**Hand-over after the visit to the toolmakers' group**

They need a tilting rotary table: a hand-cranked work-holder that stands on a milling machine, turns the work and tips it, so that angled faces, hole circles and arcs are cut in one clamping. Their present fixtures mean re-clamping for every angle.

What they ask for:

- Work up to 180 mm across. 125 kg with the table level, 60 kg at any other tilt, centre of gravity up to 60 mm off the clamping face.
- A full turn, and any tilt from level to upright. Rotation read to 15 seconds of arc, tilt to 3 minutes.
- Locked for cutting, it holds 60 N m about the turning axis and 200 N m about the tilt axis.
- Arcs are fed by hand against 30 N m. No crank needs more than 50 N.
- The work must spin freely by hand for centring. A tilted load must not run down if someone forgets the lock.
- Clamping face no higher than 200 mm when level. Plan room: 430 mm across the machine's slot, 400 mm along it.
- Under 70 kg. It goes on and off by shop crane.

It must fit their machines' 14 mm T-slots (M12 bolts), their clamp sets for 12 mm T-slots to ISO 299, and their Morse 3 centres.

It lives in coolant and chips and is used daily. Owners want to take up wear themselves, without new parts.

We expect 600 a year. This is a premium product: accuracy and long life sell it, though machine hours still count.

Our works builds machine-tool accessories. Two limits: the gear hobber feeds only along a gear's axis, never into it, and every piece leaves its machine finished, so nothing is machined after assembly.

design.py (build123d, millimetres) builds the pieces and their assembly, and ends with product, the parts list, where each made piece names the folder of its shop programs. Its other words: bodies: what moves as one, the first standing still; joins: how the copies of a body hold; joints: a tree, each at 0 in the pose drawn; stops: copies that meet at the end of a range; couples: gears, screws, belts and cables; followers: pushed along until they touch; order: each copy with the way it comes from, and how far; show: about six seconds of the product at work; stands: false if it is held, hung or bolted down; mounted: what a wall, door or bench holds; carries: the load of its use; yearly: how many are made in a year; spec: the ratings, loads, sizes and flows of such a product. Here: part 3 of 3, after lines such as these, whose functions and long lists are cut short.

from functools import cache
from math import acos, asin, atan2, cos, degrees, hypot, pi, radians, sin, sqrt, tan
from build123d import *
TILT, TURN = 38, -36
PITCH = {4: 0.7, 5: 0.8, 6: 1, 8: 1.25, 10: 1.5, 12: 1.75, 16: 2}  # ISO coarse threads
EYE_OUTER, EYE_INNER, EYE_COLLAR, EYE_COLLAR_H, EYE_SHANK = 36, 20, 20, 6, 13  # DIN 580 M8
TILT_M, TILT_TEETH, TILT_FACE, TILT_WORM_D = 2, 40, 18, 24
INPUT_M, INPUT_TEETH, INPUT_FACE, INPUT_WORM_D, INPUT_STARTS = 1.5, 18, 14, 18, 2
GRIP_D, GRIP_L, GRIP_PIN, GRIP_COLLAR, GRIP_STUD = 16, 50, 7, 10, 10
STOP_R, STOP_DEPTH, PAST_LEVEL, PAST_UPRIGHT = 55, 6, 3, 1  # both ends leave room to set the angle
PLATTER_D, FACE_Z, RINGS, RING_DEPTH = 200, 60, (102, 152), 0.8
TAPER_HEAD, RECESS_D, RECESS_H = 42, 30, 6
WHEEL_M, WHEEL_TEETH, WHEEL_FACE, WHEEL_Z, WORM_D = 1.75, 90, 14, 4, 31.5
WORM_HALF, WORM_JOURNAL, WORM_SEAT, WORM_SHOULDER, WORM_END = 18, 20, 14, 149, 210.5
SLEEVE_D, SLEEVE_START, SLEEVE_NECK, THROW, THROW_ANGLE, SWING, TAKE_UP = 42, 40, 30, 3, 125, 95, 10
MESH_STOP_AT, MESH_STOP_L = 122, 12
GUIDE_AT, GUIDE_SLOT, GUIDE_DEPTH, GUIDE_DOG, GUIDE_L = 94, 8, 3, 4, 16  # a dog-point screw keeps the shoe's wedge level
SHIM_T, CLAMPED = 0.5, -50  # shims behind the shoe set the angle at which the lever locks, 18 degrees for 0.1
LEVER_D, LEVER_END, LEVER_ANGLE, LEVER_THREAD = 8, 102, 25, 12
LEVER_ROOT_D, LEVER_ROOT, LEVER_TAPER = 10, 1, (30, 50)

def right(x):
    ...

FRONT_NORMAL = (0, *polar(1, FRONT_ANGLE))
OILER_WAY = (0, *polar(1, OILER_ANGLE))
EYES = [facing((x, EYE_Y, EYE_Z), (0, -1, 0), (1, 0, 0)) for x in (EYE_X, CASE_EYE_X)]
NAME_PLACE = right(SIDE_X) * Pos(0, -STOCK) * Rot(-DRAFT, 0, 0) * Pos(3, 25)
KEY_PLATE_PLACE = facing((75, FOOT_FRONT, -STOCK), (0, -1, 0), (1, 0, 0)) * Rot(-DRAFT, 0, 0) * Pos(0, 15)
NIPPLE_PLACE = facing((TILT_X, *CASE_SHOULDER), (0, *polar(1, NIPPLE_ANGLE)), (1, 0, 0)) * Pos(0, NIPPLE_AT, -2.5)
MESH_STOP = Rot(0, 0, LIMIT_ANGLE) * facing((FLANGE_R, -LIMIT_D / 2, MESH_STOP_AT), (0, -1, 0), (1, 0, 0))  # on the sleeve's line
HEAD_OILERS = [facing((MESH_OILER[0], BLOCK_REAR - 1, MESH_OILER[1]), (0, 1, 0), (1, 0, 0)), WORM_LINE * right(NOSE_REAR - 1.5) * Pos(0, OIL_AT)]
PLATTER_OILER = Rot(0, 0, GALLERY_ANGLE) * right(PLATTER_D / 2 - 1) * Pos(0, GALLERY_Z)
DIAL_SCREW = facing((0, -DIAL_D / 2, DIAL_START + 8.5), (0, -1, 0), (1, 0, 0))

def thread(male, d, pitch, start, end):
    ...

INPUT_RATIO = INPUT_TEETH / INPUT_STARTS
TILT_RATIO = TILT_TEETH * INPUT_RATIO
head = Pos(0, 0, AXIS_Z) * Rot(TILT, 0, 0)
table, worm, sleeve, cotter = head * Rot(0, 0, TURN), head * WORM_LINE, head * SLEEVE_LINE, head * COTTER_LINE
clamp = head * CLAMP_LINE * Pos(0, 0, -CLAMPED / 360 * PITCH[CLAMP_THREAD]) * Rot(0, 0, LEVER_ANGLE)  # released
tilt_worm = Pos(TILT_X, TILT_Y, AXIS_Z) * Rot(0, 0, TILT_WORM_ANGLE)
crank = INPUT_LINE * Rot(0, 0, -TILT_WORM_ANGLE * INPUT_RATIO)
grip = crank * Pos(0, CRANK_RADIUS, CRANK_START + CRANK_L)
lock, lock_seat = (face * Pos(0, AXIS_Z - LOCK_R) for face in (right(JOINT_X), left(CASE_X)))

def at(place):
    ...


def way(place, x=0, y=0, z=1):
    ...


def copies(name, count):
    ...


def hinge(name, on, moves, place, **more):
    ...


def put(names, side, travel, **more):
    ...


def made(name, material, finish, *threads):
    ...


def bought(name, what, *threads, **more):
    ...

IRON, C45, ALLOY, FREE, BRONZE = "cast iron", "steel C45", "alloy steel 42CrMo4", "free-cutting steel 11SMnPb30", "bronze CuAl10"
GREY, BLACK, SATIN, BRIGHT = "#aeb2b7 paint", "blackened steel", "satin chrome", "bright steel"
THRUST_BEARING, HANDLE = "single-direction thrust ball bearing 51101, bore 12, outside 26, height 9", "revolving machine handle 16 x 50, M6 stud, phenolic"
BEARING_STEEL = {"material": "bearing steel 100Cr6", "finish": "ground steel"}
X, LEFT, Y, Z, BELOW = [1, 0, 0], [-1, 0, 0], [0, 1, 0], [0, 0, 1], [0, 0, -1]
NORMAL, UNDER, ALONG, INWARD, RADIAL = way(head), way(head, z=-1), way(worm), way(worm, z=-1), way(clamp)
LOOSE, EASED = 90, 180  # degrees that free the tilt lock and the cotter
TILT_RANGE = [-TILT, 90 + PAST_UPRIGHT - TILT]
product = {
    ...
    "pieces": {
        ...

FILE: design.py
        **made("Clamp lever", ALLOY, "dark grey steel", thread(True, LEVER_ROOT_D, PITCH[10], LEVER_ROOT, LEVER_ROOT + LEVER_THREAD), thread(True, LEVER_D, PITCH[8], LEVER_END - LEVER_THREAD, LEVER_END)),
        **bought("Key screw", "ISO4762 M5x10"), **bought("Stop bolt", "ISO4017 M10x25"), **bought("Stop nut", "ISO4035 M10"),
        **bought("Case screw", "ISO4762 M10x70"), **bought("Case dowel", "ISO2338 8x20"),
        **bought("Cover screw", "ISO4762 M5x10"), **bought("Guard screw", "ISO4762 M4x12", finish=BLACK),
        **bought("Vernier screw", "ISO10642 M4x12", finish=BLACK), **bought("Vernier pin", "ISO2338 3x10"),
        **bought("Lock bolt", "ISO4017 M12x90"), **bought("Lock washer", "ISO7089 M12"),
        **bought("Input washer", "ISO7089 M10"), **bought("Input nut", "ISO4032 M10"),
        **bought("Disc screw", "ISO4762 M5x50", finish=BLACK), **bought("Tilt wheel screw", "ISO4762 M5x60"),
        **bought("Wheel screw", "ISO4762 M8x80"), **bought("Retainer screw", "ISO4762 M6x20"), **bought("Jack screw", "ISO4026 M6x8"),
        **bought("Limit pin", "ISO2338 4x18"), **bought("Lever rest", "ISO2338 8x36"), **bought("Guide nut", "ISO4035 M6"),
        **bought("Tilt worm washer", "ISO7089 M10"), **bought("Tilt worm nut", "ISO7040 M10"), **bought("Inner ring", "BEARING 6201"), **bought("Outer ring", "BEARING 6201"),
        **bought("Housing race", THRUST_BEARING, grams=8.1, **BEARING_STEEL), **bought("Shaft race", THRUST_BEARING, grams=13.9, **BEARING_STEEL),
        **bought("Circlip", "bore circlip DIN 472 32 x 1.2, groove 33.7 x 1.3", material="spring steel", finish=BLACK, grams=2.3, flexible=True),
        **bought("Guide screw", "set screw M6 x 16 with dog point, steel, ISO 4028", thread(True, 6, PITCH[6], GUIDE_DEPTH, GUIDE_L), material="steel", finish=BLACK, grams=2.6),
        **bought("Mesh stop screw", "set screw M4 x 12 with locking patch, steel, ISO 4026", thread(True, 4, PITCH[4], 0, MESH_STOP_L), material="steel", finish=BLACK, grams=0.9),
        **bought("Drain plug", "taper screw plug DIN 906 M8x1, steel", thread(True, 8, 1, 0, 8), material="steel", finish="zinc steel", grams=2.4),
        **bought("Grease nipple", "straight grease nipple, M6 x 1, cone head", thread(True, 6, PITCH[6], -5.5, 0), material="steel", finish="zinc steel", grams=3.1),
        **bought("Cotter washer", "heavy washer 6.4 x 17 x 3, steel, DIN 7349", material="steel", finish=BLACK, grams=4.6),
        **bought("Cotter screw", "ISO4762 M6x55", finish=BLACK), **bought("Collar screw", "ISO4762 M4x12"), **bought("Dial screw", "ISO4026 M5x12"),
        **bought("Handwheel washer", "ISO7089 M12", finish=BLACK), **bought("Handwheel nut", "ISO4032 M12", finish=BLACK),
        **bought("Stop pin", "hardened dowel pin 8 m6 x 20, steel, ISO 8734", material="hardened steel, 60 HRC", finish="ground steel", grams=7.9),
        **bought("Tilt wheel dowel", "hardened dowel pin 8 m6 x 80, steel, ISO 8734", material="hardened steel, 60 HRC", finish="ground steel", grams=31.5),
        **bought("Gear key", "parallel key DIN6885 A 4 x 4 x 16, steel C45", material=C45, finish=BRIGHT, grams=1.9),
        **bought("Input key", "parallel key DIN6885 A 4 x 4 x 20, steel C45", material=C45, finish=BRIGHT, grams=2.4),
        **bought("Handwheel key", "parallel key DIN6885 A 5 x 5 x 25, steel C45", material=C45, finish=BRIGHT, grams=4.7),
        **bought("Thrust washer", "shim ring 20 x 28 x 2, steel, DIN 988", material="steel strip, cold rolled", finish="steel", grams=4.7),
        **bought("Clamp shim", "shim ring 6 x 12 x 0.5, steel, DIN 988", material="steel strip, cold rolled", finish="steel", grams=0.33),
        **bought("Lock nut", "slotted lock nut KM4, M20x1", thread(False, WORM_JOURNAL, 1, 0, 6), material="steel", finish=BLACK, grams=20),
        **bought("Eye bolt", "eye bolt DIN580 M8, 140 kg, steel C15E, zinc-plated", thread(True, 8, PITCH[8], -EYE_SHANK, 0), material="forged steel C15E", finish="zinc steel", grams=47),
        **bought("Oiler", "press-in ball oiler 6 x 6", material="brass", finish="brass", grams=1),
        **bought("Drive pin", "grooved pin 2 x 4, round head, steel, ISO 8746", material="mild steel", finish="zinc steel", grams=0.15),
        **bought("End cap", "bore sealing cap 40 x 7, NBR on steel", material="rubber NBR", finish="black rubber", grams=12),  # a steel cup in a rubber skin
        **bought("Plug cap", "bore sealing cap 28 x 7, NBR on steel", material="rubber NBR", finish="black rubber", grams=7),
        **bought("Lever knob", "taper knob 17 x 27, M8, phenolic", thread(False, LEVER_D, PITCH[8], 0, LEVER_THREAD + 2), material="bakelite", finish="black plastic", grams=6),
        **bought("Grip spindle", HANDLE, thread(True, 6, PITCH[6], -GRIP_STUD, 0), material="steel", finish="zinc steel", grams=19),
        **bought("Grip", HANDLE, material="bakelite", finish="black plastic", grams=8),
    },
    "bodies": {
        "base": ["Base-1"],
        "lock bolt": ["Lock bolt-1"],
        "tilt crank": ["Input worm-1", "Input key-1", "Tilt handwheel-1", "Input washer-1", "Input nut-1", "Inner ring-1", "Grip spindle-1"],
        "grip": ["Grip-1"],
        "tilt worm": ["Tilt worm-1", "Intermediate gear-1", "Gear key-1", *copies("Shaft race", 2), "Tilt worm washer-1", "Tilt worm nut-1"],
        "housing": ["Housing-1", *copies("Trunnion", 2), "Tilt disc-1", *copies("Disc screw", 3), "Tilt wheel-1", *copies("Tilt wheel screw", 3), "Tilt wheel dowel-1",
                    "Pointer-1", "Pointer knob-1", "Mesh plate-1", "Drive pin-5", "Drive pin-6", "Limit pin-1", "Cotter washer-1",
                    "Clamp shoe-1", "Clamp shim-1", "Guide screw-1", "Guide nut-1", "Lever rest-1", "Oiler-3", "Oiler-4", "Drain plug-1"],
        "cotter screw": ["Cotter screw-1"],
        "cotter": ["Cotter-1"],
        "platter": ["Platter-1", "Taper sleeve-1", "Worm wheel-1", *copies("Wheel screw", 4), "Retaining plate-1", *copies("Retainer screw", 4), *copies("Jack screw", 4), "Oiler-5"],
        "sleeve": ["Eccentric sleeve-1", "Mesh stop screw-1", "Vernier collar-1", *copies("Collar screw", 3)],
        "worm": ["Worm shaft-1", "Thrust washer-1", *copies("Lock nut", 2), "Handwheel key-1", "Dial carrier-1", "Handwheel-1", "Grip bush-1", "Handwheel washer-1", "Handwheel nut-1"],
        "dial": ["Minute dial-1", "Dial screw-1"],
        "clamp": ["Clamp screw-1", "Clamp lever-1", "Lever knob-1"],
    },
    "joins": [[a, b, "press"] for a, b in [
        ("Taper sleeve-1", "Platter-1"), ("Grip bush-1", "Handwheel-1"), ("Stop pin-1", "Gear case-1"), ("End cap-1", "Gear case-1"), ("Limit pin-1", "Housing-1"), ("Lever rest-1", "Housing-1"),
        ("Worm wheel-1", "Platter-1"), ("Inner ring-1", "Input worm-1"), ("Plug cap-1", "Thrust plug-1"), ("Oiler-3", "Housing-1"), ("Oiler-4", "Housing-1"), ("Oiler-5", "Platter-1"),
        ("Oiler-1", "Base-1"), ("Oiler-2", "Gear case-1"), ("Tilt wheel dowel-1", "Housing-1"), ("Drive pin-5", "Housing-1"), ("Drive pin-6", "Housing-1"),
        *[(pin, "Base-1") for pin in copies("Drive pin", 4) + copies("Case dowel", 2) + copies("Vernier pin", 2)]]],
    "joints": [
        hinge("tilt lock", "base", "lock bolt", lock_seat, type="screw", pitch=PITCH[12], range=[0, LOOSE]),
        hinge("tilt crank", "base", "tilt crank", crank, range=[a * TILT_RATIO for a in TILT_RANGE], after={"tilt lock": LOOSE}),
        hinge("grip", "tilt crank", "grip", grip),
        hinge("tilt worm", "base", "tilt worm", tilt_worm),
        hinge("tilt", "base", "housing", head * right(0), range=TILT_RANGE, after={"tilt lock": LOOSE}, holds_by=["Lock shoe-1", "Housing-1"]),
        hinge("clamp", "housing", "clamp", clamp, type="screw", pitch=PITCH[16], range=[CLAMPED, 0]),
        hinge("platter", "housing", "platter", table, holds_by=["Clamp shoe-1", "Worm wheel-1"]),
        hinge("cotter", "housing", "cotter", cotter, type="slide", range=[-EASED / 360 * PITCH[6], 0]),
        hinge("sleeve lock", "cotter", "cotter screw", cotter, type="screw", pitch=PITCH[6], range=[0, EASED]),
        hinge("mesh", "housing", "sleeve", sleeve, range=[-SWING, 0], after={"sleeve lock": EASED}, holds_by=["Cotter-1", "Eccentric sleeve-1"]),
        hinge("handwheel", "sleeve", "worm", worm),
        hinge("dial zero", "worm", "dial", worm, holds_by=["Dial screw-1", "Dial carrier-1"]),  # turns only once its screw is eased
    ],
    "couples": [
        {"follows": "tilt worm", "drive": "tilt crank", "ratio": -1 / INPUT_RATIO, "between": ["Intermediate gear-1", "Input worm-1"]},
        {"follows": "tilt", "drive": "tilt worm", "ratio": -1 / TILT_TEETH, "between": ["Tilt wheel-1", "Tilt worm-1"]},
        {"follows": "platter", "drive": "handwheel", "ratio": 1 / WHEEL_TEETH, "between": ["Worm wheel-1", "Worm shaft-1"]},  # with the worm swung out, the platter turns freely
    ],
    "followers": [{"joint": "cotter", "between": ["Cotter screw-1", "Cotter washer-1"], "toward": -1}],  # eased, the cotter drops until it hangs by its screw
    "stops": [
        {"joint": "tilt", "at": TILT_RANGE[0], "between": ["Housing-1", "Stop bolt-1"]},
        {"joint": "tilt", "at": TILT_RANGE[1], "between": ["Housing-1", "Stop pin-1"]},
        {"joint": "mesh", "at": -SWING, "between": ["Eccentric sleeve-1", "Limit pin-1"]},
        {"joint": "mesh", "at": 0, "between": ["Mesh stop screw-1", "Limit pin-1"]},
        {"joint": "clamp", "at": 0, "between": ["Clamp lever-1", "Lever rest-1"]},
    ],
    "order": [
        {"group": "platter", "steps": [
            {"put": ["Platter-1"]}, put("Taper sleeve-1", NORMAL, 95), put("Worm wheel-1", UNDER, 90), put(copies("Wheel screw", 4), UNDER, 80),
            put("Oiler-5", way(table * PLATTER_OILER), 10)]},
        {"group": "worm", "steps": [
            {"put": ["Eccentric sleeve-1"]}, put("Mesh stop screw-1", way(sleeve * MESH_STOP), 20), put("Worm shaft-1", INWARD, 170), put("Thrust washer-1", ALONG, 80),
            put("Lock nut-1", ALONG, 80), put("Lock nut-2", ALONG, 80), put("Handwheel key-1", way(worm, 1, 0, 0), 10)]},
        {"group": "head", "steps": [
            {"put": ["Housing-1"]}, put("Limit pin-1", ALONG, 20), put("Lever rest-1", RADIAL, 20), put("Drain plug-1", UNDER, 15),
            *[put(f"Oiler-{k}", way(head * place), 10) for k, place in enumerate(HEAD_OILERS, 3)], put("@platter", NORMAL, 90),
            put("Retaining plate-1", UNDER, 30), put(copies("Retainer screw", 4), UNDER, 30), put(copies("Jack screw", 4), UNDER, 15),
            put("@worm", ALONG, 150, turn={"at": at(sleeve), "axis": ALONG, "angle": -SWING}),
            put("Cotter-1", UNDER, 30), put("Cotter washer-1", NORMAL, 10), put("Cotter screw-1", NORMAL, 60),
            put("Vernier collar-1", ALONG, 90), put(copies("Collar screw", 3), ALONG, 30), put("Minute dial-1", ALONG, 80), put("Dial carrier-1", ALONG, 80),
            put("Dial screw-1", way(worm * DIAL_SCREW), 20), put("Handwheel-1", ALONG, 60), put("Grip bush-1", ALONG, 15),
            put("Handwheel washer-1", ALONG, 20), put("Handwheel nut-1", ALONG, 20),
            put("Clamp shoe-1", RADIAL, 70), put("Guide screw-1", UNDER, 15), put("Guide nut-1", UNDER, 10), put("Clamp shim-1", RADIAL, 40), put("Clamp screw-1", RADIAL, 40),
            put("Clamp lever-1", way(clamp, 1, 0, 0), 20), put("Lever knob-1", way(clamp, 1, 0, 0), 20),
            put("Pointer-1", NORMAL, 40), put("Pointer knob-1", NORMAL, 40), put("Mesh plate-1", NORMAL, 20), put(["Drive pin-5", "Drive pin-6"], NORMAL, 10)]},
        {"group": "tilt worm", "steps": [
            {"put": ["Tilt worm-1"]}, put("Gear key-1", way(tilt_worm, 1, 0, 0), 10), put("Intermediate gear-1", BELOW, 90),
            put(["Shaft race-1", "Housing race-1"], BELOW, 70), put("Thrust plug-1", BELOW, 60), put(["Housing race-2", "Shaft race-2"], BELOW, 35),
            put("Tilt worm washer-1", BELOW, 25), put("Tilt worm nut-1", BELOW, 25), put("Plug cap-1", BELOW, 10)]},
        {"group": "input worm", "steps": [
            {"put": ["Input worm-1"]}, put("Input bush-1", Y, 115), put(["Inner ring-1", "Outer ring-1"], Y, 60), put("Circlip-1", Y, 50)]},
        {"group": "gear case", "steps": [
            {"put": ["Gear case-1"]}, put("Stop pin-1", X, 20), put("Chip guard-1", X, 10), put(copies("Guard screw", 2), X, 15),
            put("Trunnion-2", LEFT, 80), put("Tilt wheel-1", LEFT, 40), put("@tilt worm", BELOW, 150, lead=pi * TILT_M, at=at(tilt_worm)),
            put("@input worm", Y, 100, lead=pi * INPUT_M * INPUT_STARTS, at=at(crank)), put("Input key-1", way(crank, 1, 0, 0), 10),
            put("Tilt handwheel-1", Y, 55), put("Input washer-1", Y, 20), put("Input nut-1", Y, 20), put(["Grip spindle-1", "Grip-1"], Y, 15), put("Grease nipple-1", way(NIPPLE_PLACE), 10),
            put("End cap-1", list(FRONT_NORMAL), 10), put("Oiler-2", list(OILER_WAY), 10), put("Eye bolt-2", way(EYES[1]), 20)]},
        {"group": "level stop", "steps": [{"put": ["Stop bolt-1"]}, put("Stop nut-1", BELOW, 25)]},
        {"put": ["Base-1"]}, put(copies("Locating key", 2), BELOW, 10), put(copies("Key screw", 2), BELOW, 15),
        put("@level stop", Z, 30), put(copies("Case dowel", 2), LEFT, 15),
        put("Lock shoe-1", Z, 60), put("@head", Z, 200), put("Trunnion-1", X, 45), put("Tilt disc-1", X, 10), put(copies("Disc screw", 3), X, 55),
        put("@gear case", LEFT, 100), put(copies("Case screw", 3), LEFT, 90),
        put("Tilt wheel dowel-1", LEFT, 90), put(copies("Tilt wheel screw", 3), LEFT, 80),
        put("Case cover-1", LEFT, 20), put(copies("Cover screw", 6), LEFT, 15), put("Lock washer-1", LEFT, 20), put("Lock bolt-1", LEFT, 95),
        put("Tilt vernier-1", X, 15), put(copies("Vernier screw", 2), X, 15), put(copies("Vernier pin", 2), X, 15),
        put("Oiler-1", list(OILER_WAY), 10), put("Eye bolt-1", way(EYES[0]), 20),
        put("Name plate-1", way(NAME_PLACE), 10), put(["Drive pin-1", "Drive pin-2"], way(NAME_PLACE), 10),
        put("Key plate-1", way(KEY_PLATE_PLACE), 10), put(["Drive pin-3", "Drive pin-4"], way(KEY_PLATE_PLACE), 10),
    ],
    "show": [
        {"move": {"tilt lock": LOOSE}, "seconds": 0.5},
        {"move": {"tilt crank": TILT_RANGE[0] * TILT_RATIO}, "seconds": 1.3},
        {"move": {"handwheel": 90 * WHEEL_TEETH}, "seconds": 1.8, "steady": True},
        {"move": {"tilt crank": (90 - TILT) * TILT_RATIO}, "seconds": 2},
        {"move": {"tilt lock": 0, "clamp": CLAMPED}, "seconds": 0.5},
    ],
    "carries": [{"on": ["Platter-1"], "newtons": 1500, "way": UNDER}],
    "stands": False,
    "mounted": ["Base-1"],
    "spec": {
        "grams": 60300,
        "mates": [["Taper sleeve-1", "MT3 socket", at(table * Pos(0, 0, FACE_Z - RECESS_H)), NORMAL], ["Platter-1", "T-slot 12", at(table * Pos(75, 0, FACE_Z)), way(table, 1, 0, 0)]],
        "work": [{"drive": "handwheel", "by": "hand", "out": "platter", "travel": 4, "newtons": 40000},
                 {"drive": "tilt crank", "by": "hand", "out": "tilt", "travel": 90 + PAST_UPRIGHT, "newtons": 95000}],
        "loads": [{"on": "Platter-1", "newtons": 750, "way": way(head, 0, -1, 0)}],
    },
}
